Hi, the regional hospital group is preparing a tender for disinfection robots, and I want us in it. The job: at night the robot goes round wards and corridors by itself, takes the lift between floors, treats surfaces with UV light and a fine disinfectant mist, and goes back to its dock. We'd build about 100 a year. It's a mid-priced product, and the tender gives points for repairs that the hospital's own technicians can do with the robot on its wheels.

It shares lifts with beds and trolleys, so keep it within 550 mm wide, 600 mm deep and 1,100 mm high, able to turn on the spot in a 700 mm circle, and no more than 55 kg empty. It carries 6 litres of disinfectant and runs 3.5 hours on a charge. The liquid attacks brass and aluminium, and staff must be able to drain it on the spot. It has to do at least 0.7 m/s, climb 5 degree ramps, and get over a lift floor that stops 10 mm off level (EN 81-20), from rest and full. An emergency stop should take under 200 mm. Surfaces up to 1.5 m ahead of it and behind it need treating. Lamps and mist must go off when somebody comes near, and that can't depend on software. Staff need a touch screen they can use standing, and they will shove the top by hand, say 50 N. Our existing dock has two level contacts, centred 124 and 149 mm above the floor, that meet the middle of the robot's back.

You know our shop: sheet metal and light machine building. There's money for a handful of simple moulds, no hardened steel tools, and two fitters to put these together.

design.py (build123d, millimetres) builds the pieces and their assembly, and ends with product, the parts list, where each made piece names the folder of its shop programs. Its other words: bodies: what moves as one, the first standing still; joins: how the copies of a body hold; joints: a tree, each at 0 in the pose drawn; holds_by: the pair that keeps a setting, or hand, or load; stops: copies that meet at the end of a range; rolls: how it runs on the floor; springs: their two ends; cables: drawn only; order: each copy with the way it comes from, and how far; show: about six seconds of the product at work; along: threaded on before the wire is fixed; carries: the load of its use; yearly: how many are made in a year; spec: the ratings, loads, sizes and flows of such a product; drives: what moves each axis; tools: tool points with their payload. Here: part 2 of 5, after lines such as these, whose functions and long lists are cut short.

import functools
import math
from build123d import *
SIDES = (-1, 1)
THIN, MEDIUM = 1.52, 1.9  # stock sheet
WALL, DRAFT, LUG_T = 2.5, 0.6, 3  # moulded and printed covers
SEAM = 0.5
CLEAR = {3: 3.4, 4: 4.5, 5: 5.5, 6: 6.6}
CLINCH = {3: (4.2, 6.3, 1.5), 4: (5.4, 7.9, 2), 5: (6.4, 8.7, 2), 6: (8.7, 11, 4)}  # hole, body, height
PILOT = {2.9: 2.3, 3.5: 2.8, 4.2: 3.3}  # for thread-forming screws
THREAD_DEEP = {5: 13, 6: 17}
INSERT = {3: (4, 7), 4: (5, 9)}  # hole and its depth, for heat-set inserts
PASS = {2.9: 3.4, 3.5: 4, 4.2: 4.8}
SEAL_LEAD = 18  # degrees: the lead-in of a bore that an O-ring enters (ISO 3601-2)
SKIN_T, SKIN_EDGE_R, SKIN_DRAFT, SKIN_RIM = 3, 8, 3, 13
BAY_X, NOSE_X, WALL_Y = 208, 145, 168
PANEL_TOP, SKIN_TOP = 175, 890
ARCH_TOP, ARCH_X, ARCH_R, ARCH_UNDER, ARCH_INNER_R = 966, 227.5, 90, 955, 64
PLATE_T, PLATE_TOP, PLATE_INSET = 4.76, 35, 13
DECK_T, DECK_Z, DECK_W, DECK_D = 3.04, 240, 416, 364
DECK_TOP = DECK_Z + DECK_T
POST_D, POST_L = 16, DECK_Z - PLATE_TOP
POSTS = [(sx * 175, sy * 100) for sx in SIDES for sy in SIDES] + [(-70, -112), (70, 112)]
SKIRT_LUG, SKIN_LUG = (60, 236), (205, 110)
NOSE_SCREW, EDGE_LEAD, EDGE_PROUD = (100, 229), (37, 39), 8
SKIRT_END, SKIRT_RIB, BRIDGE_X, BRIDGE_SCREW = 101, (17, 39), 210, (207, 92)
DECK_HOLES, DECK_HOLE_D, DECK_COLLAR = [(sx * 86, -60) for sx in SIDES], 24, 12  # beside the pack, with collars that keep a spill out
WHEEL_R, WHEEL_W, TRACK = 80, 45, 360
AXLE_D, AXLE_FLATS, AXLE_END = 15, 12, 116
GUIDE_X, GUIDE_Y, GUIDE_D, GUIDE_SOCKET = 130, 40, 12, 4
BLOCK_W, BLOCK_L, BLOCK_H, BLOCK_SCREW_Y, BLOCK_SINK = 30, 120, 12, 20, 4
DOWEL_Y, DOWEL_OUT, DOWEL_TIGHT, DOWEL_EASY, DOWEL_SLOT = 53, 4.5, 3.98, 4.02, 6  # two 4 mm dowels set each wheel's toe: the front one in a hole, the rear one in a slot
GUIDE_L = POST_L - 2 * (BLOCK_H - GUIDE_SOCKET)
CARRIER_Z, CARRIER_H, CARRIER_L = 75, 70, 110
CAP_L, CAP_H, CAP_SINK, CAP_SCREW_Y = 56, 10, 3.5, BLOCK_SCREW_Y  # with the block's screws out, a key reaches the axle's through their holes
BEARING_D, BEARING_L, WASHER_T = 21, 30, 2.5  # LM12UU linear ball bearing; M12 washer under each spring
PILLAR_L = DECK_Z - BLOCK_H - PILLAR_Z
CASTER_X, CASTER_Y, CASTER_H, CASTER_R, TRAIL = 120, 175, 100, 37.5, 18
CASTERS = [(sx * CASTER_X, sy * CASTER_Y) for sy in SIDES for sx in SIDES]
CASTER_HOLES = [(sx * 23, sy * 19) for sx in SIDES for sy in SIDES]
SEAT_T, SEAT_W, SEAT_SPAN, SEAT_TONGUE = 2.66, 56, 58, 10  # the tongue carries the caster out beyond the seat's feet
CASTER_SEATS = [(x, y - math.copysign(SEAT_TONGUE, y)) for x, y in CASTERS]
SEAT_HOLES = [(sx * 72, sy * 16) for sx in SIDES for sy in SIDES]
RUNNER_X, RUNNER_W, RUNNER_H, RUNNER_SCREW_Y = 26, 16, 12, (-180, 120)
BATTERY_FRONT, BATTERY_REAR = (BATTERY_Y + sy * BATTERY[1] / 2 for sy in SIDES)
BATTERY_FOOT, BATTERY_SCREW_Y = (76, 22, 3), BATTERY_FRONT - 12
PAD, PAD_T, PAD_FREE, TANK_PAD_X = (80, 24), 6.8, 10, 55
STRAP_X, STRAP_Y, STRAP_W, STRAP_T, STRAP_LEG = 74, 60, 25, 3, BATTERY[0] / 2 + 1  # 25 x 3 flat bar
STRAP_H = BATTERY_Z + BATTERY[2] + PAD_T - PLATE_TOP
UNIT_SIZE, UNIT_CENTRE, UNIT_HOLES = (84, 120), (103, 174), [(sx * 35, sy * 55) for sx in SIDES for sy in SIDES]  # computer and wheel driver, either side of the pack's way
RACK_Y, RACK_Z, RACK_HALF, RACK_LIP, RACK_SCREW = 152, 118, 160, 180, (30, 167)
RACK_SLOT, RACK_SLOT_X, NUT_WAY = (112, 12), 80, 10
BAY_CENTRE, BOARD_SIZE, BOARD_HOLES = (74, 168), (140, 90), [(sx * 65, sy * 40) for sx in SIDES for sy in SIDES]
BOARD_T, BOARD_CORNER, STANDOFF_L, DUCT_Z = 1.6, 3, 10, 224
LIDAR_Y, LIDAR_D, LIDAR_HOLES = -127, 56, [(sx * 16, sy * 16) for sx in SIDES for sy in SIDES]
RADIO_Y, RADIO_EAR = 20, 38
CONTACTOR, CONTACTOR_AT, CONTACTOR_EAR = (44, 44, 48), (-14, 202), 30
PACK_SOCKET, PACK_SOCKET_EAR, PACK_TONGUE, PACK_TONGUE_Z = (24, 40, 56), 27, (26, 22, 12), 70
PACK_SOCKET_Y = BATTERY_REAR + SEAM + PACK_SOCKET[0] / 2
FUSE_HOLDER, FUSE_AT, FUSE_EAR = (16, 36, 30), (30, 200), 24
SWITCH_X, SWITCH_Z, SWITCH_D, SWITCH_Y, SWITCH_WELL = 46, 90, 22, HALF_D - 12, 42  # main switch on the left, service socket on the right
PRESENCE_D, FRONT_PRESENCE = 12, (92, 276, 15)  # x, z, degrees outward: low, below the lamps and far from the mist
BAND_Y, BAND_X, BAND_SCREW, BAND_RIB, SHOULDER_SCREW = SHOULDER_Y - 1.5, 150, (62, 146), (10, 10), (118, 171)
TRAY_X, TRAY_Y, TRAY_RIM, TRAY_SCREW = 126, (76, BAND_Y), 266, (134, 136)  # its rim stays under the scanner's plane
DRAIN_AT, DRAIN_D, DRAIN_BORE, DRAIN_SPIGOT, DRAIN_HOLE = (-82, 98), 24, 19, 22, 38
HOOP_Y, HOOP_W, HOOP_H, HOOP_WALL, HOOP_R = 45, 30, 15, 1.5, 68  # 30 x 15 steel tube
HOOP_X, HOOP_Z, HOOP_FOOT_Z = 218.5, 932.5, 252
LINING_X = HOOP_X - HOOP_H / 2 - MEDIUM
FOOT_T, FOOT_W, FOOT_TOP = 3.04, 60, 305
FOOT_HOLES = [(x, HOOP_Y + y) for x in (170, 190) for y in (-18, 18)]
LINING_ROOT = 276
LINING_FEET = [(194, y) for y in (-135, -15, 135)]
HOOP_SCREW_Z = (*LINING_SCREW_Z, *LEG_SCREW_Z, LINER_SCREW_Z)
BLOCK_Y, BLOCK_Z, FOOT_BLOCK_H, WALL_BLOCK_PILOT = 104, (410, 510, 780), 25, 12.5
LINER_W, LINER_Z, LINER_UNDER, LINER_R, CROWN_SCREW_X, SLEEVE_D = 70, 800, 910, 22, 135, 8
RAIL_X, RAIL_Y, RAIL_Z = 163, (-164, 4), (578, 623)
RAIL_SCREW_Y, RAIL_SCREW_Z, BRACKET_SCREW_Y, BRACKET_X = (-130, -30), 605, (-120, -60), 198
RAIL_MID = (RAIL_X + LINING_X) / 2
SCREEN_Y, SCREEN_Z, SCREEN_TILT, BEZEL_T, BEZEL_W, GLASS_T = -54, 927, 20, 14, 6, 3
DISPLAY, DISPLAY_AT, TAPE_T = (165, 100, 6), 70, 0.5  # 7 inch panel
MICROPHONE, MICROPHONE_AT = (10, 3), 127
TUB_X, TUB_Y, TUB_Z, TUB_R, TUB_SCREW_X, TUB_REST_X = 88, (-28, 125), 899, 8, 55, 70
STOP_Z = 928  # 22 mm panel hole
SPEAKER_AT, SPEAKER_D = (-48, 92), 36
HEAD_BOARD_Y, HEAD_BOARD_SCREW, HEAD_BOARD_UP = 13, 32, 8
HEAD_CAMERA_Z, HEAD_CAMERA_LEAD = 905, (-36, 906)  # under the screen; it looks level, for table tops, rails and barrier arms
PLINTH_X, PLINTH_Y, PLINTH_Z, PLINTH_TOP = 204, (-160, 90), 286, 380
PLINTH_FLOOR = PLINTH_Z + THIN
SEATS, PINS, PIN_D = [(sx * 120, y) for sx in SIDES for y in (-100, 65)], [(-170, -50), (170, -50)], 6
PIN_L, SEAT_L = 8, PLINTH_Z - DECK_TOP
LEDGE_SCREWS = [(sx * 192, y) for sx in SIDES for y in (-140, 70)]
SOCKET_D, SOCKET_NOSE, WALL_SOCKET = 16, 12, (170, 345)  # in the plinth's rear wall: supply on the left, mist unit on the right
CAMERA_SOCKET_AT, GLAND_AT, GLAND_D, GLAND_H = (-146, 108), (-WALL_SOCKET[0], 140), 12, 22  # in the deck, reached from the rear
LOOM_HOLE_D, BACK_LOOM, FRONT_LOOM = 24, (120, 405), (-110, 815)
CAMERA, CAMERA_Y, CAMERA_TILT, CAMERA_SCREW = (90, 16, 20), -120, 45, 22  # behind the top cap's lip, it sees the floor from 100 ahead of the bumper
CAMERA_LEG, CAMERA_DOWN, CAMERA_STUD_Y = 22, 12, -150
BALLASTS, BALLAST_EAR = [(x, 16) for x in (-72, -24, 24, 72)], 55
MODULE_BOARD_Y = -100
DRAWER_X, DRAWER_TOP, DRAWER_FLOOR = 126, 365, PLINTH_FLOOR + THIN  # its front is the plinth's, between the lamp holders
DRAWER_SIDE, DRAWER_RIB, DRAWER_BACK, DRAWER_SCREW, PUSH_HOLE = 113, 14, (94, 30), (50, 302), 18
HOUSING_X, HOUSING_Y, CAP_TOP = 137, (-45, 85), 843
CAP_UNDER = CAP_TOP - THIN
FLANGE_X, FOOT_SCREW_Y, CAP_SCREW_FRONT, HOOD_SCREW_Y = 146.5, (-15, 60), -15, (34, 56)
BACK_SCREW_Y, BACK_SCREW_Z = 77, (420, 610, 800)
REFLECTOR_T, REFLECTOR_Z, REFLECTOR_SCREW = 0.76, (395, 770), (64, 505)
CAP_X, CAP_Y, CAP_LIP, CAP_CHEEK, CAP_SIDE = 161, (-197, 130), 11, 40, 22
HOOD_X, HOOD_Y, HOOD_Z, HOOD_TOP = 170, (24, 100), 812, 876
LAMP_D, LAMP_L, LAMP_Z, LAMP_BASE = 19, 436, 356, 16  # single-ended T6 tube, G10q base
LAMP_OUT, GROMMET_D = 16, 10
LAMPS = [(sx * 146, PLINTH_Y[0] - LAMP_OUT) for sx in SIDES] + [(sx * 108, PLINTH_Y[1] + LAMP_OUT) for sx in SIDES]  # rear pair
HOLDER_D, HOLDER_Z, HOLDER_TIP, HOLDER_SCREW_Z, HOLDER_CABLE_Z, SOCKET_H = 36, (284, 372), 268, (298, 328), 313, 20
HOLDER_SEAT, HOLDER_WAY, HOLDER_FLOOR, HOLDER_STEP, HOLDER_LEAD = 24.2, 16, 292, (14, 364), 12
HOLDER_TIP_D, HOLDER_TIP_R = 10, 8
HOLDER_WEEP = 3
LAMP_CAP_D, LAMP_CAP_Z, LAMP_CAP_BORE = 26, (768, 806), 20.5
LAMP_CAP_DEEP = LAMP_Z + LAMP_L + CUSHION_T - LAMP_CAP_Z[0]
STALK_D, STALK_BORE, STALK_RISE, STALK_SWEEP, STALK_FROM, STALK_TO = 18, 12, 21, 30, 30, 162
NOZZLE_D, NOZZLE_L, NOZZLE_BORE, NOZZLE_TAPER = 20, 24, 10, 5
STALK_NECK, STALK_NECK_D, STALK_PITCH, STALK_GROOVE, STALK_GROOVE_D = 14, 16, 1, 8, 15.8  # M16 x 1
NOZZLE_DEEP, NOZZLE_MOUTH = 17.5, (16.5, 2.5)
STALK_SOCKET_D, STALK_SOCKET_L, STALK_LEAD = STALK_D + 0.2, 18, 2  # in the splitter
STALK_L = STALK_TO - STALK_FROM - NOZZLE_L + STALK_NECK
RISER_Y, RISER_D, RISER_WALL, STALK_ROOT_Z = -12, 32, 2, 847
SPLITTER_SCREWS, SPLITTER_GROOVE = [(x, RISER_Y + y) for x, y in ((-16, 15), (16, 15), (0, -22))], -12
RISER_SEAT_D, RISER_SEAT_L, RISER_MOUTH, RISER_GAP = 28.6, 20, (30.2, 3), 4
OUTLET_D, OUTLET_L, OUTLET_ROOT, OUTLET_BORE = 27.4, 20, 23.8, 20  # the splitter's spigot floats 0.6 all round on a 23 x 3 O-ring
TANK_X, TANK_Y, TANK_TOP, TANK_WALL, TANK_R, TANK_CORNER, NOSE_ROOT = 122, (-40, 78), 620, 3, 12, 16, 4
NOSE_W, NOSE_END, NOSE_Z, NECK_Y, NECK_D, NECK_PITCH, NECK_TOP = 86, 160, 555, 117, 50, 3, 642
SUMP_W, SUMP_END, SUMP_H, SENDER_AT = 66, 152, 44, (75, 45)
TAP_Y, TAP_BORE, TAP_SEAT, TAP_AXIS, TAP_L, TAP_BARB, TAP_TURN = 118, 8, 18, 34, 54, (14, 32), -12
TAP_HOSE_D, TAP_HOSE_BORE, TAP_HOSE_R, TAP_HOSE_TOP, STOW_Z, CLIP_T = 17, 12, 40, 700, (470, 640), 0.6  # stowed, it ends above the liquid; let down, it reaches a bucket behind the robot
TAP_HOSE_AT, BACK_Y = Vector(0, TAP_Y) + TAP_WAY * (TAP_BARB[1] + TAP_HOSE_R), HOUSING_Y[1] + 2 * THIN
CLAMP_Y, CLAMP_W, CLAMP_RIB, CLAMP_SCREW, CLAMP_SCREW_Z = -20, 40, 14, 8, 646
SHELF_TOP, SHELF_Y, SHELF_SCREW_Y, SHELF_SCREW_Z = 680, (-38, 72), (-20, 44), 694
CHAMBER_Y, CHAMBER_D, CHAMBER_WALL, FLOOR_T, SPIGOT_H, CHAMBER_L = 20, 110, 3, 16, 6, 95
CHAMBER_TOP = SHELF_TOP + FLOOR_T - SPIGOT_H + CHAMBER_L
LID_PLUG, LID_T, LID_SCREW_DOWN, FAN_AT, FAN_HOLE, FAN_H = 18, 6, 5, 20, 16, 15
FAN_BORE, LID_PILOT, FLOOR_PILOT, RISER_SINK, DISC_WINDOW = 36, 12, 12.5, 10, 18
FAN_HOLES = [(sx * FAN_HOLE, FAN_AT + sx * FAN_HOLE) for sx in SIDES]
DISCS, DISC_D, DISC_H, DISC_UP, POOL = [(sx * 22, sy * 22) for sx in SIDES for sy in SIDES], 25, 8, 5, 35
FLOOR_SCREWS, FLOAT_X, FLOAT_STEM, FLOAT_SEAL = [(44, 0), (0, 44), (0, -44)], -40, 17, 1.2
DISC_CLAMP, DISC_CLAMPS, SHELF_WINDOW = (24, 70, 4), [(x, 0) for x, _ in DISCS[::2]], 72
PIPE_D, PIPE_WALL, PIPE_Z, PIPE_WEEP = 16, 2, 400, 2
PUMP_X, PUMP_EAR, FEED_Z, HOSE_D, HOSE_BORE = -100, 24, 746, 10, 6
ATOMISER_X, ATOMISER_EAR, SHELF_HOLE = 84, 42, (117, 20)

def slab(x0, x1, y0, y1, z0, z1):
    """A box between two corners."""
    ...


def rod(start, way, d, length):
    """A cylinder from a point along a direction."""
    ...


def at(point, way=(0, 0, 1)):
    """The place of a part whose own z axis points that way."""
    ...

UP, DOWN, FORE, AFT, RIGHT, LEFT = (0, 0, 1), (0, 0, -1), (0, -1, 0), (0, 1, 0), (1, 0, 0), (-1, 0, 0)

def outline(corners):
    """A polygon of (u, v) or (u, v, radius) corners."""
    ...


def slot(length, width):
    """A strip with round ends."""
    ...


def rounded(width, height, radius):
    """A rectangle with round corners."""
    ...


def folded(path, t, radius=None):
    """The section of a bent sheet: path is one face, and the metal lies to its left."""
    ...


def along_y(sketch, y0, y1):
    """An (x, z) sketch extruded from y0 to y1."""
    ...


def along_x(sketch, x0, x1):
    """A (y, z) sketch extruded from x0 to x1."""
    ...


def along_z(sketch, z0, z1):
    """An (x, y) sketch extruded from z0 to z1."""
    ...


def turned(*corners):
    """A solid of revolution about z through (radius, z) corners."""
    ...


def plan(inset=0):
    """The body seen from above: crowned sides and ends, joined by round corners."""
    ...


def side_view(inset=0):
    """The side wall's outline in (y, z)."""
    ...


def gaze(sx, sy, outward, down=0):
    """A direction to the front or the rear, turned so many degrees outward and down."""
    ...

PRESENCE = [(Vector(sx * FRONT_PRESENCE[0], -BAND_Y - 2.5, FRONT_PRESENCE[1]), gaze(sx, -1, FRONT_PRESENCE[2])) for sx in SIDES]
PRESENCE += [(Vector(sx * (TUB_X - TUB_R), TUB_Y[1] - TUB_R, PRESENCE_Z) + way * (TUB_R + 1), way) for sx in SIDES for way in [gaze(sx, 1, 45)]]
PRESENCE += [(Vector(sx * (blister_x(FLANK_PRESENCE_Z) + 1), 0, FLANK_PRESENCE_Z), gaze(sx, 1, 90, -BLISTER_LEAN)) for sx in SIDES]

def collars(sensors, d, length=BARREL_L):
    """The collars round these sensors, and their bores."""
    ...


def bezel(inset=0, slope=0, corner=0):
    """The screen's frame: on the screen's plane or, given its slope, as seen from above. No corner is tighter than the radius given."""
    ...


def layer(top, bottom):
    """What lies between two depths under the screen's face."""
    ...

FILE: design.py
def make_head_tub():
    def body(inset):
        with BuildPart() as solid:
            add(slab(inset - TUB_X, TUB_X - inset, TUB_Y[0] + inset, TUB_Y[1] - inset, TUB_Z + inset, ARCH_UNDER - SEAM - inset))
            fillet(solid.edges().filter_by(Axis.Z), TUB_R - inset)
            fillet(solid.faces().sort_by(Axis.Z)[0].edges(), 4 - inset)
        return solid.part

    floor, under = TUB_Z + WALL, HOOP_Z - HOOP_H / 2
    with BuildPart() as tub:
        add(body(0))
        add(body(WALL), mode=Mode.SUBTRACT)
        add(layer(-100, BEZEL_T + SEAM), mode=Mode.SUBTRACT)
        add(slab(-200, 200, HOOP_Y - LINER_W / 2 + 2, HOOP_Y + LINER_W / 2 - 2, LINER_UNDER + 5, 1000), mode=Mode.SUBTRACT)  # way for hoop and looms
        add(rod((0, TUB_Y[1], STOP_Z), FORE, SWITCH_D + 0.4, WALL), mode=Mode.SUBTRACT)
        for sx in SIDES:  # rests under the hoop, seats, and screw wells from the rear
            add(rod((sx * TUB_REST_X, HOOP_Y, floor - 1), UP, 7, under - floor + 1))
            well, deep = (sx * TUB_SCREW_X, TUB_Y[1], HOOP_Z), TUB_Y[1] - HOOP_Y - HOOP_W / 2
            add(rod(well, FORE, 13, deep))
            add([rod(well, FORE, 9, deep - 4), rod(well, FORE, PASS[4.2], deep)], mode=Mode.SUBTRACT)
            add(rod((sx * HEAD_BOARD_SCREW, HEAD_BOARD_Y, floor - 1), UP, 7, HEAD_BOARD_UP + 1))
            add(rod((sx * HEAD_BOARD_SCREW, HEAD_BOARD_Y, floor - 1), UP, PILOT[2.9], HEAD_BOARD_UP + 1), mode=Mode.SUBTRACT)
        add(slab(-CAMERA[0] / 2, CAMERA[0] / 2, TUB_Y[0], TUB_Y[0] + WALL, TUB_Z, HEAD_CAMERA_Z))  # the camera's seat, its screws and its plug
        add(along_y(Pos(*HEAD_CAMERA_LEAD) * slot(14, 7), TUB_Y[0], TUB_Y[0] + 2 * WALL), mode=Mode.SUBTRACT)
        for sx in SIDES:
            seat = (sx * CAMERA_SCREW, TUB_Y[0] + WALL, HEAD_CAMERA_Z)
            add([rod(seat, FORE, CLEAR[3], WALL), rod(seat, AFT, 6.4, WALL)], mode=Mode.SUBTRACT)
        seats, holes = collars(PRESENCE[2:4], PRESENCE_D, 9)
        add(seats)
        add(holes, mode=Mode.SUBTRACT)
        with Locations((*SPEAKER_AT, TUB_Z)):
            with GridLocations(5, 0, 5, 1):
                Box(2.5, 18, 2 * WALL, mode=Mode.SUBTRACT)
    return tub.part


def screen():
    """Cover glass with the 7 inch panel bonded under it, on its foam tape."""
    with BuildPart() as screen:
        add(along_z(bezel(BEZEL_W + 2), -GLASS_T - TAPE_T, 0))
        add(slab(-DISPLAY[0] / 2, DISPLAY[0] / 2, DISPLAY_AT - DISPLAY[1] / 2, DISPLAY_AT + DISPLAY[1] / 2, -GLASS_T - TAPE_T - DISPLAY[2], -1))
        add(along_z(Pos(0, MICROPHONE_AT) * Rot(0, 0, 90) * slot(*MICROPHONE), -GLASS_T, 0), mode=Mode.SUBTRACT)
    return screen.part


def make_right_lining():
    outer = LINING_X + MEDIUM
    with BuildPart() as lining:
        add(along_x(side_view(SKIN_T + 1.5), LINING_X, outer) & slab(0, 300, 4.5 - WALL_Y, WALL_Y - 4.5, LINING_ROOT, SKIN_TOP))
        for y0, y1 in ((-150, HOOP_Y - FOOT_W / 2 - 4), (HOOP_Y + FOOT_W / 2 + 4, 150)):  # feet on the deck
            add(along_y(folded([(184, DECK_TOP), (outer, DECK_TOP), (outer, LINING_ROOT)], MEDIUM), y0, y1))
        add(slab(0, 300, HOOP_Y - FOOT_W / 2 - 4, HOOP_Y + FOOT_W / 2 + 4, 0, FOOT_TOP + 5), mode=Mode.SUBTRACT)
        add(slab(0, 300, HOOP_Y - LINER_W / 2 + 3, HOOP_Y + LINER_W / 2 - 3, HOOP_Z - HOOP_R - 12, 1000), mode=Mode.SUBTRACT)  # way for the hoop's bend
        add([rod((x, y, DECK_TOP), UP, CLEAR[5], MEDIUM) for x, y in LINING_FEET], mode=Mode.SUBTRACT)
        holes = [(HOOP_Y, z, PASS[4.2]) for z in HOOP_SCREW_Z] + [(y, RAIL_SCREW_Z, CLEAR[4]) for y in RAIL_SCREW_Y]
        holes += [(sy * BLOCK_Y, z, PASS[3.5]) for sy in SIDES for z in BLOCK_Z]
        add([rod((LINING_X, y, z), RIGHT, d, MEDIUM) for y, z, d in holes], mode=Mode.SUBTRACT)
    return lining.part


def make_left_lining():
    with BuildPart() as lining:
        add(mirror(make_right_lining(), Plane.YZ, mode=Mode.PRIVATE))
    return lining.part


def make_side_rail():
    half, (front, rear), (low, top) = (LINING_X - RAIL_X) / 2, RAIL_Y, RAIL_Z
    with BuildPart() as rail:
        add(along_y(folded([(half, low + 15), (half, top), (-half, top), (-half, low + 15)], THIN), front + 2 * THIN + 1, rear))
        add(along_x(folded([(front + 10, top), (front, top), (front, low)], THIN), 2 * THIN - half, half - 2 * THIN))
        add(slab(-half, half, front, front + THIN, low, top - 2 * THIN - 1))
        add([rod((-half, y, RAIL_SCREW_Z), RIGHT, CLINCH[4][0], 2 * half) for y in RAIL_SCREW_Y], mode=Mode.SUBTRACT)
        add([rod((0, y, top), DOWN, CLINCH[4][0], THIN) for y in BRACKET_SCREW_Y], mode=Mode.SUBTRACT)
    return rail.part


# Disinfection module
def make_plinth():
    (front, rear), top, bend = PLINTH_Y, PLINTH_TOP - THIN, 2 * THIN
    with BuildPart() as plinth:
        add(along_y(folded([(24 - PLINTH_X, top), (-PLINTH_X, top), (-PLINTH_X, PLINTH_Z), (PLINTH_X, PLINTH_Z), (PLINTH_X, top), (PLINTH_X - 24, top)], THIN), front + bend + 1, rear - bend - 1))
        add(along_x(folded([(front, top - 3), (front, PLINTH_Z), (rear, PLINTH_Z), (rear, top - 3)], THIN), bend + 1 - PLINTH_X, PLINTH_X - bend - 1))
        add(slab(-DRAWER_X - SEAM, DRAWER_X + SEAM, front, front + bend + 1, PLINTH_Z, top), mode=Mode.SUBTRACT)  # way for the drawer
        holes = [(*p, CLEAR[5]) for p in SEATS] + [(*p, PIN_D + 0.3) for p in PINS]
        add([rod((x, y, PLINTH_Z), UP, d, THIN) for x, y, d in holes], mode=Mode.SUBTRACT)
        add([rod((x, y, top), DOWN, CLINCH[4][0], THIN) for x, y in LEDGE_SCREWS], mode=Mode.SUBTRACT)
        for x, y in LAMPS:
            holes = [(z, CLEAR[4]) for z in HOLDER_SCREW_Z] + [(HOLDER_CABLE_Z, GROMMET_D)]
            add([rod((x, y, z), AFT if y < 0 else FORE, d, LAMP_OUT + THIN) for z, d in holes], mode=Mode.SUBTRACT)
        holes = [(sx * x, z, d) for sx in SIDES for (x, z), d in ((WALL_SOCKET, SOCKET_D + 0.4), (DRAWER_SCREW, CLEAR[4]))] + [(0, DRAWER_SCREW[1], PUSH_HOLE)]
        add([rod((x, rear, z), FORE, d, THIN) for x, z, d in holes], mode=Mode.SUBTRACT)
    return plinth.part


BALLAST_STUDS = [(x, y + sy * BALLAST_EAR) for x, y in BALLASTS for sy in SIDES]
MODULE_BOARD_SCREWS = [(x, MODULE_BOARD_Y + y) for x, y in BOARD_HOLES]


def make_drawer():
    """Carries the module board with its fuses, and the ballasts. With its two screws out, a finger pushes it forward through the plinth's rear wall."""
    front, rear, low, bend = PLINTH_Y[0], PLINTH_Y[1] - THIN, PLINTH_FLOOR, 2 * THIN + 1
    with BuildPart() as drawer:
        add(along_x(folded([(front, DRAWER_TOP), (front, low), (front + 12, low)], THIN), -DRAWER_X, DRAWER_X))
        add(along_x(folded([(front + 12, low), (rear, low), (rear, low + DRAWER_BACK[1])], THIN), -DRAWER_BACK[0], DRAWER_BACK[0]))
        add(along_y(folded([(-DRAWER_SIDE, low + DRAWER_RIB), (-DRAWER_SIDE, low), (DRAWER_SIDE, low), (DRAWER_SIDE, low + DRAWER_RIB)], THIN), front + 16, rear - bend))
        add([rod((x, y, low), UP, d, THIN) for points, d in ((BALLAST_STUDS, 3), (MODULE_BOARD_SCREWS, CLINCH[3][0])) for x, y in points], mode=Mode.SUBTRACT)
        add([rod((sx * DRAWER_SCREW[0], rear, DRAWER_SCREW[1]), FORE, CLINCH[4][0], THIN) for sx in SIDES], mode=Mode.SUBTRACT)
    return drawer.part


def make_ledge():
    front, rear = PLINTH_Y[0] - THIN - 0.3, PLINTH_Y[1] + THIN + 0.3
    with BuildPart() as ledge:
        add(along_x(folded([(rear, PLINTH_TOP - 14), (rear, PLINTH_TOP), (front, PLINTH_TOP), (front, PLINTH_TOP - 14)], THIN, 3), -PLINTH_X, PLINTH_X))
        holes = [(*p, CLEAR[4]) for p in LEDGE_SCREWS] + [(sx * FLANGE_X, y, CLINCH[4][0]) for sx in SIDES for y in FOOT_SCREW_Y]
        add([rod((x, y, PLINTH_TOP), DOWN, d, THIN) for x, y, d in holes], mode=Mode.SUBTRACT)
    return ledge.part


def make_housing():
    (front, rear), inner, tip = HOUSING_Y, HOUSING_X - THIN, CAP_X - 2 * THIN - 0.2
    with BuildPart() as housing:
        add(along_z(folded([(-HOUSING_X, rear), (-HOUSING_X, front), (HOUSING_X, front), (HOUSING_X, rear)], THIN), PLINTH_TOP + 2 * THIN + 1, CAP_UNDER - 2 * THIN - 1))
        side = along_y(folded([(tip, PLINTH_TOP), (inner, PLINTH_TOP), (inner, CAP_UNDER), (tip, CAP_UNDER)][::-1], THIN), front + 16, rear - 8)
        add([side, side.mirror(Plane.YZ)])
        for sx in SIDES:
            x = sx * FLANGE_X
            add([rod((x, y, PLINTH_TOP), UP, CLEAR[4], THIN) for y in FOOT_SCREW_Y], mode=Mode.SUBTRACT)
            add([rod((x, y, CAP_UNDER), DOWN, d, THIN) for y, d in [(CAP_SCREW_FRONT, CLINCH[4][0]), *((y, PASS[3.5]) for y in HOOD_SCREW_Y)]], mode=Mode.SUBTRACT)
            add(rod((sx * REFLECTOR_SCREW[0], front, REFLECTOR_SCREW[1]), AFT, CLINCH[3][0], THIN), mode=Mode.SUBTRACT)
        add(rod((FRONT_LOOM[0], front, FRONT_LOOM[1]), AFT, LOOM_HOLE_D, THIN), mode=Mode.SUBTRACT)
        holes = [(BACK_SCREW_Y, z, CLINCH[4][0]) for z in BACK_SCREW_Z] + [(y, SHELF_SCREW_Z, CLEAR[4]) for y in SHELF_SCREW_Y] + [(CLAMP_Y + sy * CLAMP_SCREW, CLAMP_SCREW_Z, CLEAR[4]) for sy in SIDES]
        add([rod((-HOUSING_X, y, z), RIGHT, d, 2 * HOUSING_X) for y, z, d in holes], mode=Mode.SUBTRACT)
    return housing.part


def make_reflector():
    with BuildPart() as reflector:
        with BuildSketch():
            RectangleRounded(2 * HOUSING_X - 6, REFLECTOR_Z[1] - REFLECTOR_Z[0], 2)
            with Locations([(sx * REFLECTOR_SCREW[0], REFLECTOR_SCREW[1] - sum(REFLECTOR_Z) / 2) for sx in SIDES]):
                Circle(CLEAR[3] / 2, mode=Mode.SUBTRACT)
        extrude(amount=REFLECTOR_T)
    return reflector.part


def make_back_panel():
    outer, rear = HOUSING_X + THIN, BACK_Y
    with BuildPart() as panel:
        add(along_z(folded([(outer, BACK_SCREW_Y - 9), (outer, rear), (-outer, rear), (-outer, BACK_SCREW_Y - 9)], THIN), PLINTH_TOP + 5, CAP_TOP - CAP_LIP - 2))  # it comes out under the top cap's lip
        add([rod((-outer, BACK_SCREW_Y, z), RIGHT, CLEAR[4], 2 * outer) for z in BACK_SCREW_Z], mode=Mode.SUBTRACT)
        with BuildSketch(Plane.XZ.offset(-rear)):
            with Locations((0, (NOSE_Z + NECK_TOP) / 2)):
                RectangleRounded(NOSE_W + 4, NECK_TOP - NOSE_Z + 6, 6)
            with Locations((0, PLINTH_TOP)):
                RectangleRounded(SUMP_W + 6, 2 * SUMP_H + 6, 6)
            with Locations([(sx * BACK_LOOM[0], BACK_LOOM[1]) for sx in SIDES]):
                Circle(LOOM_HOLE_D / 2)
            with Locations([(TAP_HOSE_AT.X, z) for z in STOW_Z]):
                Circle(CLINCH[3][0] / 2)
            with Locations((0, 790)):
                with GridLocations(70, 12, 2, 4):
                    SlotOverall(60, 5)
        extrude(amount=THIN, mode=Mode.SUBTRACT)
    return panel.part


def make_top_cap():
    (front, rear), bend, lip = CAP_Y, 2 * THIN + 1, CAP_TOP - CAP_LIP
    with BuildPart() as cap:
        add(along_y(folded([(CAP_X, CAP_TOP - CAP_CHEEK), (CAP_X, CAP_TOP), (-CAP_X, CAP_TOP), (-CAP_X, CAP_TOP - CAP_CHEEK)], THIN), front + bend, rear - bend))
        cheek, side = CAP_TOP - CAP_CHEEK, CAP_TOP - CAP_SIDE
        add(along_x(outline([(front + bend, CAP_TOP), (front + bend, cheek, 5), (front + 45, cheek), (-60, side), (rear - bend, side, 5), (rear - bend, CAP_TOP)]), -200, 200), mode=Mode.INTERSECT)
        add(along_x(folded([(rear, lip), (rear, CAP_TOP), (front, CAP_TOP), (front, lip)], THIN), bend - CAP_X, CAP_X - bend))
        holes = [(*p, CLEAR[4]) for p in LAMPS] + [(*p, PASS[2.9]) for p in SPLITTER_SCREWS] + [(0, RISER_Y, RISER_D - 3), (0, 60, 50)] + [(*p, 3) for p in CAMERA_STUDS]
        for sx in SIDES:
            holes += [(sx * FLANGE_X, CAP_SCREW_FRONT, CLEAR[4])] + [(sx * FLANGE_X, y, PASS[3.5]) for y in HOOD_SCREW_Y]
        add([rod((x, y, CAP_TOP), DOWN, d, THIN) for x, y, d in holes], mode=Mode.SUBTRACT)
    return cap.part


CAMERA_STUDS = [(sx * CAMERA_SCREW, CAMERA_STUD_Y) for sx in SIDES]
CAMERA_BEND, CAMERA_SLOPE = Vector(0, CAMERA_Y, CAP_UNDER - THIN), gaze(0, 1, 0, 90 - CAMERA_TILT)
CAMERA_SEAT = Location(Plane(CAMERA_BEND + CAMERA_SLOPE * CAMERA_DOWN, x_dir=RIGHT, z_dir=gaze(0, -1, 0, CAMERA_TILT)))


def make_camera_bracket():
    tip = CAMERA_BEND + CAMERA_SLOPE * CAMERA_LEG
    with BuildPart() as bracket:
        add(along_x(folded([(CAMERA_STUD_Y - 8, CAMERA_BEND.Z), (CAMERA_Y, CAMERA_BEND.Z), (tip.Y, tip.Z)], THIN), -CAMERA_SCREW - 10, CAMERA_SCREW + 10))
        add([rod((x, y, CAP_UNDER), DOWN, CLEAR[3], THIN) for x, y in CAMERA_STUDS], mode=Mode.SUBTRACT)
        add([CAMERA_SEAT * rod((sx * CAMERA_SCREW, 0, 1), DOWN, CLEAR[3], THIN + 2) for sx in SIDES], mode=Mode.SUBTRACT)
    return bracket.part


def make_hood():
    def body(inset):
        with BuildPart() as solid:
            add(slab(inset - HOOD_X, HOOD_X - inset, HOOD_Y[0] + inset, HOOD_Y[1] - inset, HOOD_Z, HOOD_TOP - inset))
            fillet(solid.edges().group_by(Axis.Z)[1] + solid.edges().group_by(Axis.Z)[2], 10 - inset)
        return solid.part

    with BuildPart() as hood:
        add(body(0))
        add(body(2), mode=Mode.SUBTRACT)
        add(slab(-CAP_X - SEAM, CAP_X + SEAM, 0, 200, 0, CAP_TOP), mode=Mode.SUBTRACT)
        with Locations((0, HOOD_Y[1], CAP_TOP + 13)):  # the blower's air inlet
            with GridLocations(10, 0, 15, 1):
                Box(4, 6, 14, mode=Mode.SUBTRACT)
        for x, y in ((sx * FLANGE_X, y) for sx in SIDES for y in HOOD_SCREW_Y):
            add(rod((x, y, CAP_TOP), UP, 9, HOOD_TOP - CAP_TOP - 1))
            add(rod((x, y, CAP_TOP), UP, PILOT[3.5], 13), mode=Mode.SUBTRACT)
    return hood.part


def make_right_bracket():
    rear, top = RAIL_Y[1], CLAMP_SCREW_Z + 14
    with BuildPart() as bracket:
        add(along_x(folded([(BRACKET_SCREW_Y[0] - 14, RAIL_Z[1]), (rear, RAIL_Z[1]), (rear, top)], THIN), RAIL_X + 4, BRACKET_X))
        add(along_z(folded([(RAIL_X + 4, rear), (HOUSING_X, rear), (HOUSING_X, CLAMP_Y - CLAMP_W / 2)], THIN), RAIL_Z[1] + 8, top))
        add([rod((RAIL_MID, y, RAIL_Z[1]), UP, CLEAR[4], THIN) for y in BRACKET_SCREW_Y], mode=Mode.SUBTRACT)
        add([rod((HOUSING_X, CLAMP_Y + sy * CLAMP_SCREW, CLAMP_SCREW_Z), RIGHT, CLEAR[4], THIN) for sy in SIDES], mode=Mode.SUBTRACT)
    return bracket.part


def make_left_bracket():
    with BuildPart() as bracket:
        add(mirror(make_right_bracket(), Plane.YZ, mode=Mode.PRIVATE))
    return bracket.part

def make_lamp_holder():
    r, (low, top) = HOLDER_D / 2, HOLDER_Z
    with BuildPart() as holder:
        add(turned((0, HOLDER_TIP), (HOLDER_TIP_D / 2, HOLDER_TIP), (r, low, HOLDER_TIP_R), (r, top - 1), (r - 1, top), (0, top)))
        add([rod((0, 0, top), DOWN, HOLDER_SEAT, top - LAMP_Z + SOCKET_H), rod((0, 0, top), DOWN, HOLDER_WAY, top - HOLDER_FLOOR)], mode=Mode.SUBTRACT)  # seat of the G10q socket
        add([slab(-r, r, LAMP_OUT, r, 0, top), slab(-r, r, HOLDER_STEP[0], r, HOLDER_STEP[1], top)], mode=Mode.SUBTRACT)  # flats for plinth and ledge
        add([rod((0, 0, HOLDER_CABLE_Z), AFT, HOLDER_LEAD, r), rod((0, 0, HOLDER_FLOOR), DOWN, HOLDER_WEEP, HOLDER_FLOOR - HOLDER_TIP)], mode=Mode.SUBTRACT)
        add([rod((0, LAMP_OUT, z), FORE, 4, 10) for z in HOLDER_SCREW_Z], mode=Mode.SUBTRACT)  # M4
    return holder.part


def make_lamp_cap():
    r, height = LAMP_CAP_D / 2, LAMP_CAP_Z[1] - LAMP_CAP_Z[0]
    with BuildPart() as cap:
        Cylinder(r, height, align=(Align.CENTER, Align.CENTER, Align.MIN))
        chamfer(cap.edges().filter_by(GeomType.CIRCLE), 1)
        add(rod((0, 0, 0), UP, LAMP_CAP_BORE, LAMP_CAP_DEEP), mode=Mode.SUBTRACT)
        add(rod((0, 0, 0), UP, 4, height), mode=Mode.SUBTRACT)  # M4
    return cap.part


def make_lamp_spacer():
    with BuildPart() as spacer:
        Cylinder(5, CAP_UNDER - LAMP_CAP_Z[1], align=(Align.CENTER, Align.CENTER, Align.MIN))
        chamfer(spacer.edges().filter_by(GeomType.CIRCLE), 0.5)
        add(rod((0, 0, 0), UP, CLEAR[4], 50), mode=Mode.SUBTRACT)
    return spacer.part


def stalk_way(side):
    rise, sweep = math.radians(STALK_RISE), math.radians(STALK_SWEEP)
    return Vector(side * math.cos(rise) * math.cos(sweep), -math.cos(rise) * math.sin(sweep), math.sin(rise))


STALK_ROOT = Vector(0, RISER_Y, STALK_ROOT_Z)


def make_splitter():
    spigot, bore, socket, tip = OUTLET_D / 2, OUTLET_BORE / 2, STALK_SOCKET_D / 2, STALK_FROM + STALK_SOCKET_L
    flare = socket + STALK_LEAD * math.tan(math.radians(SEAL_LEAD))
    with BuildPart() as splitter:
        add(Pos(0, RISER_Y, CAP_TOP) * turned((0, 0), (28, 0), (25, 28, 10), (0, 28)))
        for side in SIDES:
            add(at(STALK_ROOT, stalk_way(side)) * turned((0, 0), (17, 0), (12, tip, 1), (0, tip)))
        add(slab(-100, 100, -100, 100, 700, CAP_TOP), mode=Mode.SUBTRACT)
        add(Pos(0, RISER_Y, CAP_TOP) * turned((0, -OUTLET_L), (spigot - 1.5, -OUTLET_L), (spigot, 3 - OUTLET_L), (spigot, 0), (0, 0)))  # spigot in the riser
        add(Pos(0, RISER_Y, CAP_TOP + SPLITTER_GROOVE) * ring(OUTLET_ROOT / 2, spigot + 1, -2, 2), mode=Mode.SUBTRACT)  # for its O-ring
        add(Pos(0, RISER_Y, CAP_TOP) * turned((0, -OUTLET_L), (bore, -OUTLET_L), (bore, 24, 8), (0, 24)), mode=Mode.SUBTRACT)
        for side in SIDES:
            way = stalk_way(side)
            add(rod(STALK_ROOT + way * 6, way, STALK_BORE - 1, 40), mode=Mode.SUBTRACT)
            add(at(STALK_ROOT, way) * turned((0, STALK_FROM), (socket, STALK_FROM), (socket, tip - STALK_LEAD), (flare, tip), (0, tip)), mode=Mode.SUBTRACT)  # with a lead-in for the O-ring
        add([rod((x, y, CAP_TOP), UP, PILOT[2.9], 10) for x, y in SPLITTER_SCREWS], mode=Mode.SUBTRACT)
    return splitter.part


def make_stalk():
    r, bore, root, neck = STALK_D / 2, STALK_BORE / 2, STALK_GROOVE_D / 2, STALK_NECK_D / 2
    with BuildPart() as stalk:
        add(turned((bore, 0), (r - 0.5, 0), (r, 0.5), (r, STALK_GROOVE - 1), (root, STALK_GROOVE - 1), (root, STALK_GROOVE + 1), (r, STALK_GROOVE + 1),
                   (r, STALK_L - STALK_NECK), (neck, STALK_L - STALK_NECK), (neck, STALK_L - 0.5), (neck - 0.5, STALK_L), (bore, STALK_L)))
    return stalk.part


def make_nozzle():
    r, bore, seat = NOZZLE_D / 2, NOZZLE_BORE / 2, STALK_NECK_D / 2
    with BuildPart() as nozzle:
        add(turned((seat, 0), (r, 0), (r, NOZZLE_L - NOZZLE_TAPER), (r - NOZZLE_TAPER / 2, NOZZLE_L), (bore, NOZZLE_L), (bore, NOZZLE_DEEP), (seat, NOZZLE_DEEP)))
        add(rod((0, 0, 0), UP, *NOZZLE_MOUTH), mode=Mode.SUBTRACT)  # clears the run-out of the stalk's thread
    return nozzle.part


def lamp():
    """Single-ended germicidal tube; G10q base with four pins."""
    with BuildPart() as lamp:
        Cylinder(LAMP_D / 2, LAMP_L, align=(Align.CENTER, Align.CENTER, Align.MIN))
        add([rod((0, 0, z), UP, LAMP_D + 1, LAMP_BASE) for z in (0, LAMP_L - LAMP_BASE)])
        with GridLocations(7.9, 6.35, 2, 2):
            Cylinder(1.18, 7, align=(Align.CENTER, Align.CENTER, Align.MAX))
    return lamp.part


def lamp_boot():
    """Grips the tube, plugs the holder's mouth and sheds drips over its rim; z = 0 is that rim"""
    tube, plug, rim = LAMP_D / 2, HOLDER_SEAT / 2, HOLDER_STEP[0] - 0.5
    return turned((tube + 0.3, -8), (plug - 0.3, -8), (plug + 0.2, -6), (plug + 0.2, 0), (rim, 0), (rim, 1), (tube + 0.6, 4), (tube - 0.2, 4), (tube - 0.2, 0), (tube + 0.3, 0))


# Tank and mist chamber
@functools.cache
def tank_body(inset=0):
    """The tank with its filler nose, neck and sump; at the wall's thickness inside, it is the room for 6 litres."""
    r, low, top, rear = NECK_D / 2, PLINTH_TOP + inset, TANK_TOP - inset, TANK_Y[1] - inset
    with BuildPart() as body:
        with BuildSketch(Plane.XY.offset(low)):
            with Locations((0, sum(TANK_Y) / 2)):
                RectangleRounded(2 * (TANK_X - inset), TANK_Y[1] - TANK_Y[0] - 2 * inset, TANK_CORNER - inset)
        extrude(amount=top - low)
        for width, end, z0, z1 in ((NOSE_W, NOSE_END, NOSE_Z + inset, top), (SUMP_W, SUMP_END, low, PLINTH_TOP + SUMP_H - inset)):
            with BuildSketch(Plane.XY.offset(z0)):
                with Locations((0, (end - inset) / 2)):
                    RectangleRounded(width - 2 * inset, end - inset, TANK_CORNER - inset)
            extrude(amount=z1 - z0)
        for step in body.faces().filter_by(Plane.XY).sort_by(Axis.Z)[1:3]:
            fillet(step.edges().filter_by(lambda e: e.center().Y > rear + 1), TANK_R - inset)
        fillet(body.edges().filter_by(lambda e: abs(e.center().Y - rear) < 0.01 and abs(e.center().X) < NOSE_W / 2 + 1 and low + 1 < e.center().Z < top - 1), NOSE_ROOT + inset)
        for end in (0, -1):
            fillet(body.faces().sort_by(Axis.Z)[end].edges(), TANK_R - inset)
        add(Pos(0, NECK_Y) * turned((0, top - 5), (r + 5.5, top - 5), (r + 5.5, top), (r - inset, top, 5 + inset), (r - inset, NECK_TOP - inset, 6 - inset), (0, NECK_TOP - inset)))
    return body.part


def make_tank():
    with BuildPart() as tank:
        add(tank_body())
        add(tank_body(TANK_WALL), mode=Mode.SUBTRACT)
        add([rod(point, way, d, 6) for point, way, d in TANK_HOLES], mode=Mode.SUBTRACT)
    return tank.part


TANK_PORTS = [((0, CHAMBER_Y, TANK_TOP), UP), ((*SENDER_AT, TANK_TOP), UP), ((0, TAP_Y, PLINTH_TOP), DOWN)]  # standpipe, level sender, tap boss
TANK_HOLES = [((0, NECK_Y, NECK_TOP), DOWN, NECK_D - 14), ((PUMP_X, CHAMBER_Y, TANK_TOP), DOWN, HOSE_D + 6), *((point, tuple(-Vector(out)), PIPE_D + 6) for point, out in TANK_PORTS)]


def make_tank_clamp():
    """A channel across the housing that squeezes two pads onto the tank with about 140 N."""
    inner, low, bend = HOUSING_X - THIN, TANK_TOP + PAD_T, 2 * THIN + 1
    front, rear = (CLAMP_Y + sy * CLAMP_W / 2 for sy in SIDES)
    with BuildPart() as clamp:
        add(along_y(folded([(-inner, CLAMP_SCREW_Z + 10), (-inner, low), (inner, low), (inner, CLAMP_SCREW_Z + 10)], THIN), front + bend, rear - bend))
        add(along_x(folded([(front, low + CLAMP_RIB), (front, low), (rear, low), (rear, low + CLAMP_RIB)], THIN), bend - inner, inner - bend))
        add([rod((-inner, CLAMP_Y + sy * CLAMP_SCREW, CLAMP_SCREW_Z), RIGHT, CLINCH[4][0], 2 * inner) for sy in SIDES], mode=Mode.SUBTRACT)
    return clamp.part


def make_pad():
    """Foam strip under the battery strap and the tank clamp, squeezed to PAD_T."""
    with BuildPart() as pad:
        with BuildSketch():
            RectangleRounded(*PAD, 3)
        extrude(amount=PAD_FREE)
    return pad.part


def make_shelf():
    inner = HOUSING_X - THIN
    with BuildPart() as shelf:
        add(along_y(folded([(-inner, SHELF_SCREW_Z + 10), (-inner, SHELF_TOP - THIN), (inner, SHELF_TOP - THIN), (inner, SHELF_SCREW_Z + 10)], THIN), *SHELF_Y))
        add([rod((-inner, y, SHELF_SCREW_Z), RIGHT, CLINCH[4][0], 2 * inner) for y in SHELF_SCREW_Y], mode=Mode.SUBTRACT)
        add(along_z(Pos(0, CHAMBER_Y) * rounded(SHELF_WINDOW, SHELF_WINDOW, 4), SHELF_TOP - THIN, SHELF_TOP), mode=Mode.SUBTRACT)  # the discs are changed through it
        holes = [(*p, PASS[3.5]) for p in FLOOR_SCREWS] + [(FLOAT_X, 0, 16), (PUMP_X, 0, HOSE_D + 4), (*SHELF_HOLE, LOOM_HOLE_D)]
        holes += [(x, sy * ear, CLINCH[3][0]) for x, ear in ((PUMP_X, PUMP_EAR), (ATOMISER_X, ATOMISER_EAR)) for sy in SIDES]
        add([rod((x, CHAMBER_Y + y, SHELF_TOP), DOWN, d, THIN) for x, y, d in holes], mode=Mode.SUBTRACT)
    return shelf.part


BORE_R = CHAMBER_D / 2 - CHAMBER_WALL
SEAT_R = BORE_R + 0.5  # both ends of the pipe are bored true
MOUTH_R, MOUTH_L = SEAT_R + 0.8, 7.5  # the lid's O-ring passes the screw holes untouched, and is squeezed by the lead-in below them
MOUTH_LEAD = (MOUTH_R - SEAT_R) / math.tan(math.radians(SEAL_LEAD))
SPIGOT_R, PLUG_R, COLLAR_R, COLLAR_L = SEAT_R - 0.1, SEAT_R - 0.2, MOUTH_R - 0.2, MOUTH_L - 0.5


def make_chamber_floor():
    r, step = CHAMBER_D / 2, FLOOR_T - SPIGOT_H
    with BuildPart() as floor:
        add(turned((0, 0), (r, 0), (r, step), (SPIGOT_R, step), (SPIGOT_R, FLOOR_T - 0.5), (SPIGOT_R - 0.5, FLOOR_T), (0, FLOOR_T)))
        for x, y in DISCS:
            add([rod((x, y, 0), UP, DISC_D, DISC_H), rod((x, y, 0), UP, DISC_WINDOW, FLOOR_T)], mode=Mode.SUBTRACT)
        add([rod((0, 0, 0), UP, PIPE_D, FLOOR_T), rod((FLOAT_X, 0, 0), UP, 8, FLOOR_T)], mode=Mode.SUBTRACT)  # standpipe; M8 for the float switch
        add([rod((x, y, 0), UP, PILOT[3.5], FLOOR_PILOT) for x, y in FLOOR_SCREWS] + [rod((x, y, 0), UP, *INSERT[4]) for x, y in DISC_CLAMPS], mode=Mode.SUBTRACT)
    return floor.part


def make_disc_clamp():
    """Holds two seal cups in the chamber's floor by one thumb screw; the shelf's window keeps it from turning."""
    with BuildPart() as clamp:
        with BuildSketch():
            RectangleRounded(*DISC_CLAMP[:2], 4)
            Circle(CLEAR[4] / 2, mode=Mode.SUBTRACT)
            with Locations([(0, y) for _, y in DISCS[:2]]):
                Circle(7, mode=Mode.SUBTRACT)
        extrude(amount=DISC_CLAMP[2])
    return clamp.part


def pipe(d, wall, length):
    with BuildPart() as piece:
        with BuildSketch():
            Circle(d / 2)
            Circle(d / 2 - wall, mode=Mode.SUBTRACT)
        extrude(amount=length)
    return piece.part


CHAMBER_Z = CHAMBER_TOP - CHAMBER_L
RISER_Z = CHAMBER_TOP + LID_T - RISER_SINK
RISER_L, PIPE_L = CAP_TOP - RISER_GAP - RISER_Z, SHELF_TOP + DISC_H + POOL - PIPE_Z
WEEP_AT = (0, PIPE_D / 2, SHELF_TOP + FLOOR_T + PIPE_WEEP / 2 - PIPE_Z)


def make_chamber_wall():
    with BuildPart() as wall:
        add(pipe(CHAMBER_D, CHAMBER_WALL, CHAMBER_L))
        add(rod((0, 0, 0), UP, 2 * SEAT_R, SPIGOT_H + 1), mode=Mode.SUBTRACT)
        add(Pos(0, 0, CHAMBER_L) * turned((0, -LID_PLUG - 1), (SEAT_R, -LID_PLUG - 1), (SEAT_R, -MOUTH_L - MOUTH_LEAD), (MOUTH_R, -MOUTH_L), (MOUTH_R, 0), (0, 0)), mode=Mode.SUBTRACT)
        add(rod((0, 0, FEED_Z - CHAMBER_Z), LEFT, HOSE_D + 4, CHAMBER_D), mode=Mode.SUBTRACT)
        add(rod((-CHAMBER_D, 0, CHAMBER_L - LID_SCREW_DOWN), RIGHT, PASS[2.9], 2 * CHAMBER_D), mode=Mode.SUBTRACT)
    return wall.part


LID_GROOVE, LID_GROOVE_R = -12.5, SEAT_R - 2.4


def make_chamber_lid():
    r, plug = CHAMBER_D / 2, PLUG_R
    with BuildPart() as lid:
        add(turned((0, -LID_PLUG), (plug - 0.5, -LID_PLUG), (plug, 0.5 - LID_PLUG), (plug, LID_GROOVE - 2), (LID_GROOVE_R, LID_GROOVE - 2), (LID_GROOVE_R, LID_GROOVE + 2),
                   (plug, LID_GROOVE + 2), (plug, plug - COLLAR_R - COLLAR_L), (COLLAR_R, -COLLAR_L), (COLLAR_R, 0), (r, 0), (r, LID_T), (0, LID_T)))
        riser = (0, RISER_Y - CHAMBER_Y, LID_T)
        add([rod(riser, DOWN, RISER_D, RISER_SINK), rod(riser, DOWN, RISER_D - 2 * RISER_WALL, 30), rod((0, FAN_AT, LID_T), DOWN, FAN_BORE, 30)], mode=Mode.SUBTRACT)
        add([rod((x, y, LID_T), DOWN, PILOT[2.9], LID_PILOT) for x, y in FAN_HOLES], mode=Mode.SUBTRACT)
        add([rod((sx * COLLAR_R, 0, -LID_SCREW_DOWN), (-sx, 0, 0), PILOT[2.9], LID_PILOT) for sx in SIDES], mode=Mode.SUBTRACT)
    return lid.part


def make_riser():
    seat, (mouth, lead) = RISER_SEAT_D / 2, RISER_MOUTH
    with BuildPart() as riser:
        add(pipe(RISER_D, RISER_WALL, RISER_L))
        add(Pos(0, 0, RISER_L) * turned((0, -RISER_SEAT_L), (seat, -RISER_SEAT_L), (seat, -lead), (mouth / 2, 0), (0, 0)), mode=Mode.SUBTRACT)  # bored for the O-ring
    return riser.part


def make_standpipe():
    """Its weep hole passes a sixth of the pump's flow, and empties the pool into the tank once the pump stops."""
    with BuildPart() as standpipe:
        add(pipe(PIPE_D, PIPE_WALL, PIPE_L))
        add(rod(WEEP_AT, FORE, PIPE_WEEP, PIPE_D / 2), mode=Mode.SUBTRACT)
    return standpipe.part


# Chassis
def make_base_plate():
    with BuildPart() as plate:
        with BuildSketch():
            add(plan(PLATE_INSET))
            with Locations(CASTERS):
                Circle(SEAT_SPAN, mode=Mode.SUBTRACT)
            with Locations([(sx * (TRACK / 2 + 20), 0) for sx in SIDES]):
                RectangleRounded(100, 2 * WHEEL_R, 10, mode=Mode.SUBTRACT)
            for points, d in ((POSTS + BLOCK_SCREWS, CLEAR[6]), (COVER_SCREWS + SKIRT_SCREWS + BRIDGE_SCREWS + RUNNER_SCREWS, PASS[4.2]),
                              (DOWEL_HOLES, DOWEL_EASY), ([DRAIN_AT], DRAIN_D + 2), *((points, d) for d, points in PLATE_THREADS.items())):
                with Locations(points):
                    Circle(d / 2, mode=Mode.SUBTRACT)
            with Locations(DOWEL_SLOTS):
                SlotOverall(DOWEL_SLOT, DOWEL_EASY, rotation=90, mode=Mode.SUBTRACT)
        extrude(amount=PLATE_T)
    return plate.part


BLOCK_SCREWS = [(sx * GUIDE_X, sy * BLOCK_SCREW_Y) for sx in SIDES for sy in SIDES]
DOWELS = [(sx * GUIDE_X, sy * DOWEL_Y) for sx in SIDES for sy in SIDES]
DOWEL_HOLES, DOWEL_SLOTS = DOWELS[::2], DOWELS[1::2]
COVER_SCREWS, BRIDGE_SCREWS = ([(sx * x, sy * y) for sx in SIDES for sy in SIDES] for x, y in (SKIN_LUG, BRIDGE_SCREW))
SKIRT_SCREWS, NOSE_SCREWS, SHOULDER_SCREWS = ([(sx * x, sy * y) for sy in SIDES for sx in SIDES] for x, y in (SKIRT_LUG, NOSE_SCREW, SHOULDER_SCREW))
SEAT_SCREWS = [(cx + x, cy + y) for cx, cy in CASTER_SEATS for x, y in SEAT_HOLES]
STRAP_SCREWS, BATTERY_SCREWS = ([(sx * x, y) for sx in SIDES] for x, y in ((STRAP_X, STRAP_Y), (RUNNER_X, BATTERY_SCREW_Y)))
RUNNER_SCREWS = [(sx * RUNNER_X, y) for sx in SIDES for y in RUNNER_SCREW_Y]
FLOOR_UNIT_SCREWS = [(x + sx * ear, y) for (x, y), ear in ((CONTACTOR_AT, CONTACTOR_EAR), ((0, PACK_SOCKET_Y), PACK_SOCKET_EAR)) for sx in SIDES]
FLOOR_UNIT_SCREWS += [(FUSE_AT[0], FUSE_AT[1] + sy * FUSE_EAR) for sy in SIDES]
PLATE_THREADS = {5: SEAT_SCREWS + STRAP_SCREWS + BATTERY_SCREWS, 4: FLOOR_UNIT_SCREWS}
FOOT_SCREWS = [(sx * x, y) for sx in SIDES for x, y in FOOT_HOLES]
LINING_SCREWS = [(sx * x, y) for sx in SIDES for x, y in LINING_FEET]
RACK_SCREWS = [(sx * UNIT_CENTRE[0] + k * RACK_SCREW[0], sy * RACK_SCREW[1]) for sy in SIDES for sx in SIDES for k in SIDES]
BAND_SCREWS = [(sx * BAND_SCREW[0], -BAND_SCREW[1]) for sx in SIDES]
TRAY_SCREWS = [(sx * TRAY_SCREW[0], TRAY_SCREW[1]) for sx in SIDES]
LIDAR_SCREWS = [(x, LIDAR_Y + y) for x, y in LIDAR_HOLES]
RADIO_SCREWS = [(sx * RADIO_EAR, RADIO_Y) for sx in SIDES]


def make_deck():
    with BuildPart() as deck:
        with BuildSketch():
            RectangleRounded(DECK_W, DECK_D, 30)
            for points, d in ((POSTS + BLOCK_SCREWS, CLEAR[6]), (SEATS + PINS, CLEAR[5]), (RACK_SCREWS, CLEAR[4]), (BAND_SCREWS, PASS[3.5]), (LIDAR_SCREWS, CLEAR[3]),
                              (FOOT_SCREWS, CLINCH[6][0]), (LINING_SCREWS, CLINCH[5][0]), (SHOULDER_SCREWS, CLINCH[4][0]), (RADIO_SCREWS, CLINCH[3][0]),
                              (DECK_HOLES, DECK_HOLE_D), ([GLAND_AT], GLAND_D + 0.4), ([CAMERA_SOCKET_AT], SOCKET_D + 0.4), ([DRAIN_AT], DRAIN_HOLE), (TRAY_SCREWS, CLINCH[4][0])):
                with Locations(points):
                    Circle(d / 2, mode=Mode.SUBTRACT)
        extrude(amount=DECK_T)
    return deck.part


def pillar(d, length, thread, deep):
    """A turned bar, tapped at both ends."""
    with BuildPart() as bar:
        Cylinder(d / 2, length, align=(Align.CENTER, Align.CENTER, Align.MIN))
        chamfer(bar.edges().filter_by(GeomType.CIRCLE), 0.5)
        add([rod((0, 0, 0), UP, thread, deep), rod((0, 0, length), DOWN, thread, deep)], mode=Mode.SUBTRACT)
    return bar.part


def make_post():
    return pillar(POST_D, POST_L, 6, THREAD_DEEP[6])


def guide():
    """Bought linear shaft, 12 g6."""
    return pillar(GUIDE_D - 0.02, GUIDE_L, 6, THREAD_DEEP[6])


def linear_bearing():
    """LM12UU; its balls are left out"""
    bore, r = GUIDE_D / 2 + 0.02, BEARING_D / 2 - 0.015
    return turned((bore, 0), (r - 0.4, 0), (r, 0.4), (r, BEARING_L - 0.4), (r - 0.4, BEARING_L), (bore, BEARING_L))


def make_stop_pillar():
    return pillar(POST_D, PILLAR_L, 6, THREAD_DEEP[6])


def make_seat_post():
    return pillar(POST_D, SEAT_L, 5, THREAD_DEEP[5])


def make_locating_pin():
    r, pin = POST_D / 2, PIN_D / 2
    with BuildPart() as post:
        add(turned((0, 0), (r - 0.5, 0), (r, 0.5), (r, SEAT_L - 0.5), (r - 0.5, SEAT_L), (pin, SEAT_L), (pin, SEAT_L + PIN_L - 3), (pin - 1.5, SEAT_L + PIN_L), (0, SEAT_L + PIN_L)))
        add(rod((0, 0, 0), UP, 5, THREAD_DEEP[5]), mode=Mode.SUBTRACT)
    return post.part


def make_caster_seat():
    top, tip = CASTER_H - PLATE_TOP, SEAT_HOLES[-1][0] + 8
    with BuildPart() as seat:
        leg = SEAT_SPAN
        add(along_y(folded([(-tip, 0), (-leg, 0), (-leg, top), (leg, top), (leg, 0), (tip, 0)], SEAT_T), -SEAT_W / 2, SEAT_W / 2))
        fillet(seat.edges().filter_by(Axis.Z).filter_by(lambda e: abs(e.center().X) > tip - 1), 8)
        add(along_z(Pos(0, -SEAT_TONGUE) * rounded(70, SEAT_W, 6), top, top + SEAT_T))
        add([rod((x, y, 0), UP, CLEAR[5], SEAT_T) for x, y in SEAT_HOLES], mode=Mode.SUBTRACT)
        add([rod((x, y - SEAT_TONGUE, top), UP, CLINCH[6][0], SEAT_T) for x, y in CASTER_HOLES], mode=Mode.SUBTRACT)
    return seat.part


def make_runner():
    """The pack slides on two of these, and its screws go through them into the base plate."""
    with BuildPart() as runner:
        add(slab(-RUNNER_W / 2, RUNNER_W / 2, BATTERY_FRONT - BATTERY_FOOT[1], BATTERY_REAR, 0, RUNNER_H))
        add([rod((0, y, 0), UP, d, RUNNER_H) for y, d in RUNNER_HOLES], mode=Mode.SUBTRACT)
    return runner.part


RUNNER_HOLES = [(BATTERY_SCREW_Y, CLEAR[5]), *((y, PILOT[4.2]) for y in RUNNER_SCREW_Y)]


def make_battery_strap():
    leg, top, tip = STRAP_LEG, STRAP_H, STRAP_X + 9
    with BuildPart() as strap:
        add(along_y(folded([(-tip, 0), (-leg, 0), (-leg, top), (leg, top), (leg, 0), (tip, 0)], STRAP_T), -STRAP_W / 2, STRAP_W / 2))
        add([rod((sx * STRAP_X, 0, 0), UP, CLEAR[5], STRAP_T) for sx in SIDES], mode=Mode.SUBTRACT)
    return strap.part


RACK_HOLES = [(sx * BAY_CENTRE[0] + x, BAY_CENTRE[1] + z) for sx in SIDES for x, z in BOARD_HOLES]


def hanger(half, low, holes, screws, nuts):
    """A sheet that hangs from the deck's front by its lip. The lip has clinch nuts at the screws, and clears the deck's own nuts."""
    with BuildPart() as sheet:
        add(along_x(folded([(-RACK_Y, low), (-RACK_Y, DECK_Z), (-RACK_LIP, DECK_Z)], MEDIUM), -half, half))
        add([rod((x, -RACK_Y, z), FORE, CLINCH[3][0], MEDIUM) for x, z in holes], mode=Mode.SUBTRACT)
        for xs, y, d in ((screws, RACK_SCREW[1], CLINCH[4][0]), (nuts, SHOULDER_SCREW[1], NUT_WAY)):
            add([rod((sx * x, -y, DECK_Z), DOWN, d, MEDIUM) for sx in SIDES for x in xs], mode=Mode.SUBTRACT)
    return sheet.part


def make_rack():
    """Carries both boards; it hangs turned round, at the rear."""
    with BuildPart() as rack:
        add(hanger(RACK_HALF, RACK_Z, RACK_HOLES, [UNIT_CENTRE[0] + k * RACK_SCREW[0] for k in SIDES], [SHOULDER_SCREW[0]]))
        with BuildSketch(Plane.XZ.offset(RACK_Y)):
            with Locations([(sx * RACK_SLOT_X, DUCT_Z) for sx in SIDES]):
                SlotOverall(*RACK_SLOT)  # cable ways
        extrude(amount=MEDIUM, mode=Mode.SUBTRACT)
    return rack.part


def make_unit_bracket():
    """Carries the computer or the wheel driver."""
    (width, height), (x, z) = UNIT_SIZE, UNIT_CENTRE
    return hanger(width / 2, z - height / 2, [(u, z + v) for u, v in UNIT_HOLES], [RACK_SCREW[0]], [SHOULDER_SCREW[0] - x])


def make_guide_block():
    """Lies with z = 0 on the base plate, dowelled; or under the deck, where it settles on its guides before it is screwed tight."""
    r = GUIDE_D / 2
    with BuildPart() as block:
        with BuildSketch():
            RectangleRounded(BLOCK_W, BLOCK_L, 6)
        extrude(amount=BLOCK_H)
        for y in (-GUIDE_Y, 0, GUIDE_Y):
            add([rod((0, y, 0), UP, CLEAR[6], BLOCK_H), rod((0, y, 0), UP, 11, BLOCK_SINK)], mode=Mode.SUBTRACT)
        for sy in SIDES:
            add(Pos(0, sy * GUIDE_Y, BLOCK_H) * turned((0, -GUIDE_SOCKET), (r, -GUIDE_SOCKET), (r, -0.4), (r + 0.4, 0), (0, 0)), mode=Mode.SUBTRACT)
            add(rod((0, sy * BLOCK_SCREW_Y, 0), UP, 6, BLOCK_H), mode=Mode.SUBTRACT)  # M6
            add(rod((0, sy * DOWEL_Y, 0), UP, DOWEL_TIGHT, BLOCK_H), mode=Mode.SUBTRACT)
    return block.part


GROOVE_W, GROOVE_H = AXLE_D + 0.2, WHEEL_R + AXLE_FLATS / 2 - CARRIER_Z


def make_wheel_carrier():
    with BuildPart() as carrier:
        with BuildSketch():
            RectangleRounded(BLOCK_W, CARRIER_L, 6)
        extrude(amount=CARRIER_H)
        add(slab(-BLOCK_W, BLOCK_W, -GROOVE_W / 2, GROOVE_W / 2, 0, GROOVE_H), mode=Mode.SUBTRACT)  # takes the 15 mm axle on its flats
        r = BEARING_D / 2
        for sy in SIDES:
            add(Pos(0, sy * GUIDE_Y) * turned((0, 0), (r + 0.4, 0), (r, 0.4), (r, CARRIER_H - 0.4), (r + 0.4, CARRIER_H), (0, CARRIER_H)), mode=Mode.SUBTRACT)
            add(rod((0, sy * CAP_SCREW_Y, 0), UP, 6, THREAD_DEEP[6]), mode=Mode.SUBTRACT)  # M6
    return carrier.part


def make_axle_cap():
    with BuildPart() as cap:
        with BuildSketch():
            RectangleRounded(BLOCK_W, CAP_L, 6)
            with GridLocations(0, 2 * CAP_SCREW_Y, 1, 2):
                Circle(CLEAR[6] / 2, mode=Mode.SUBTRACT)
        extrude(amount=CAP_H)
        add([rod((0, sy * CAP_SCREW_Y, 0), UP, 11, CAP_SINK) for sy in SIDES], mode=Mode.SUBTRACT)
    return cap.part
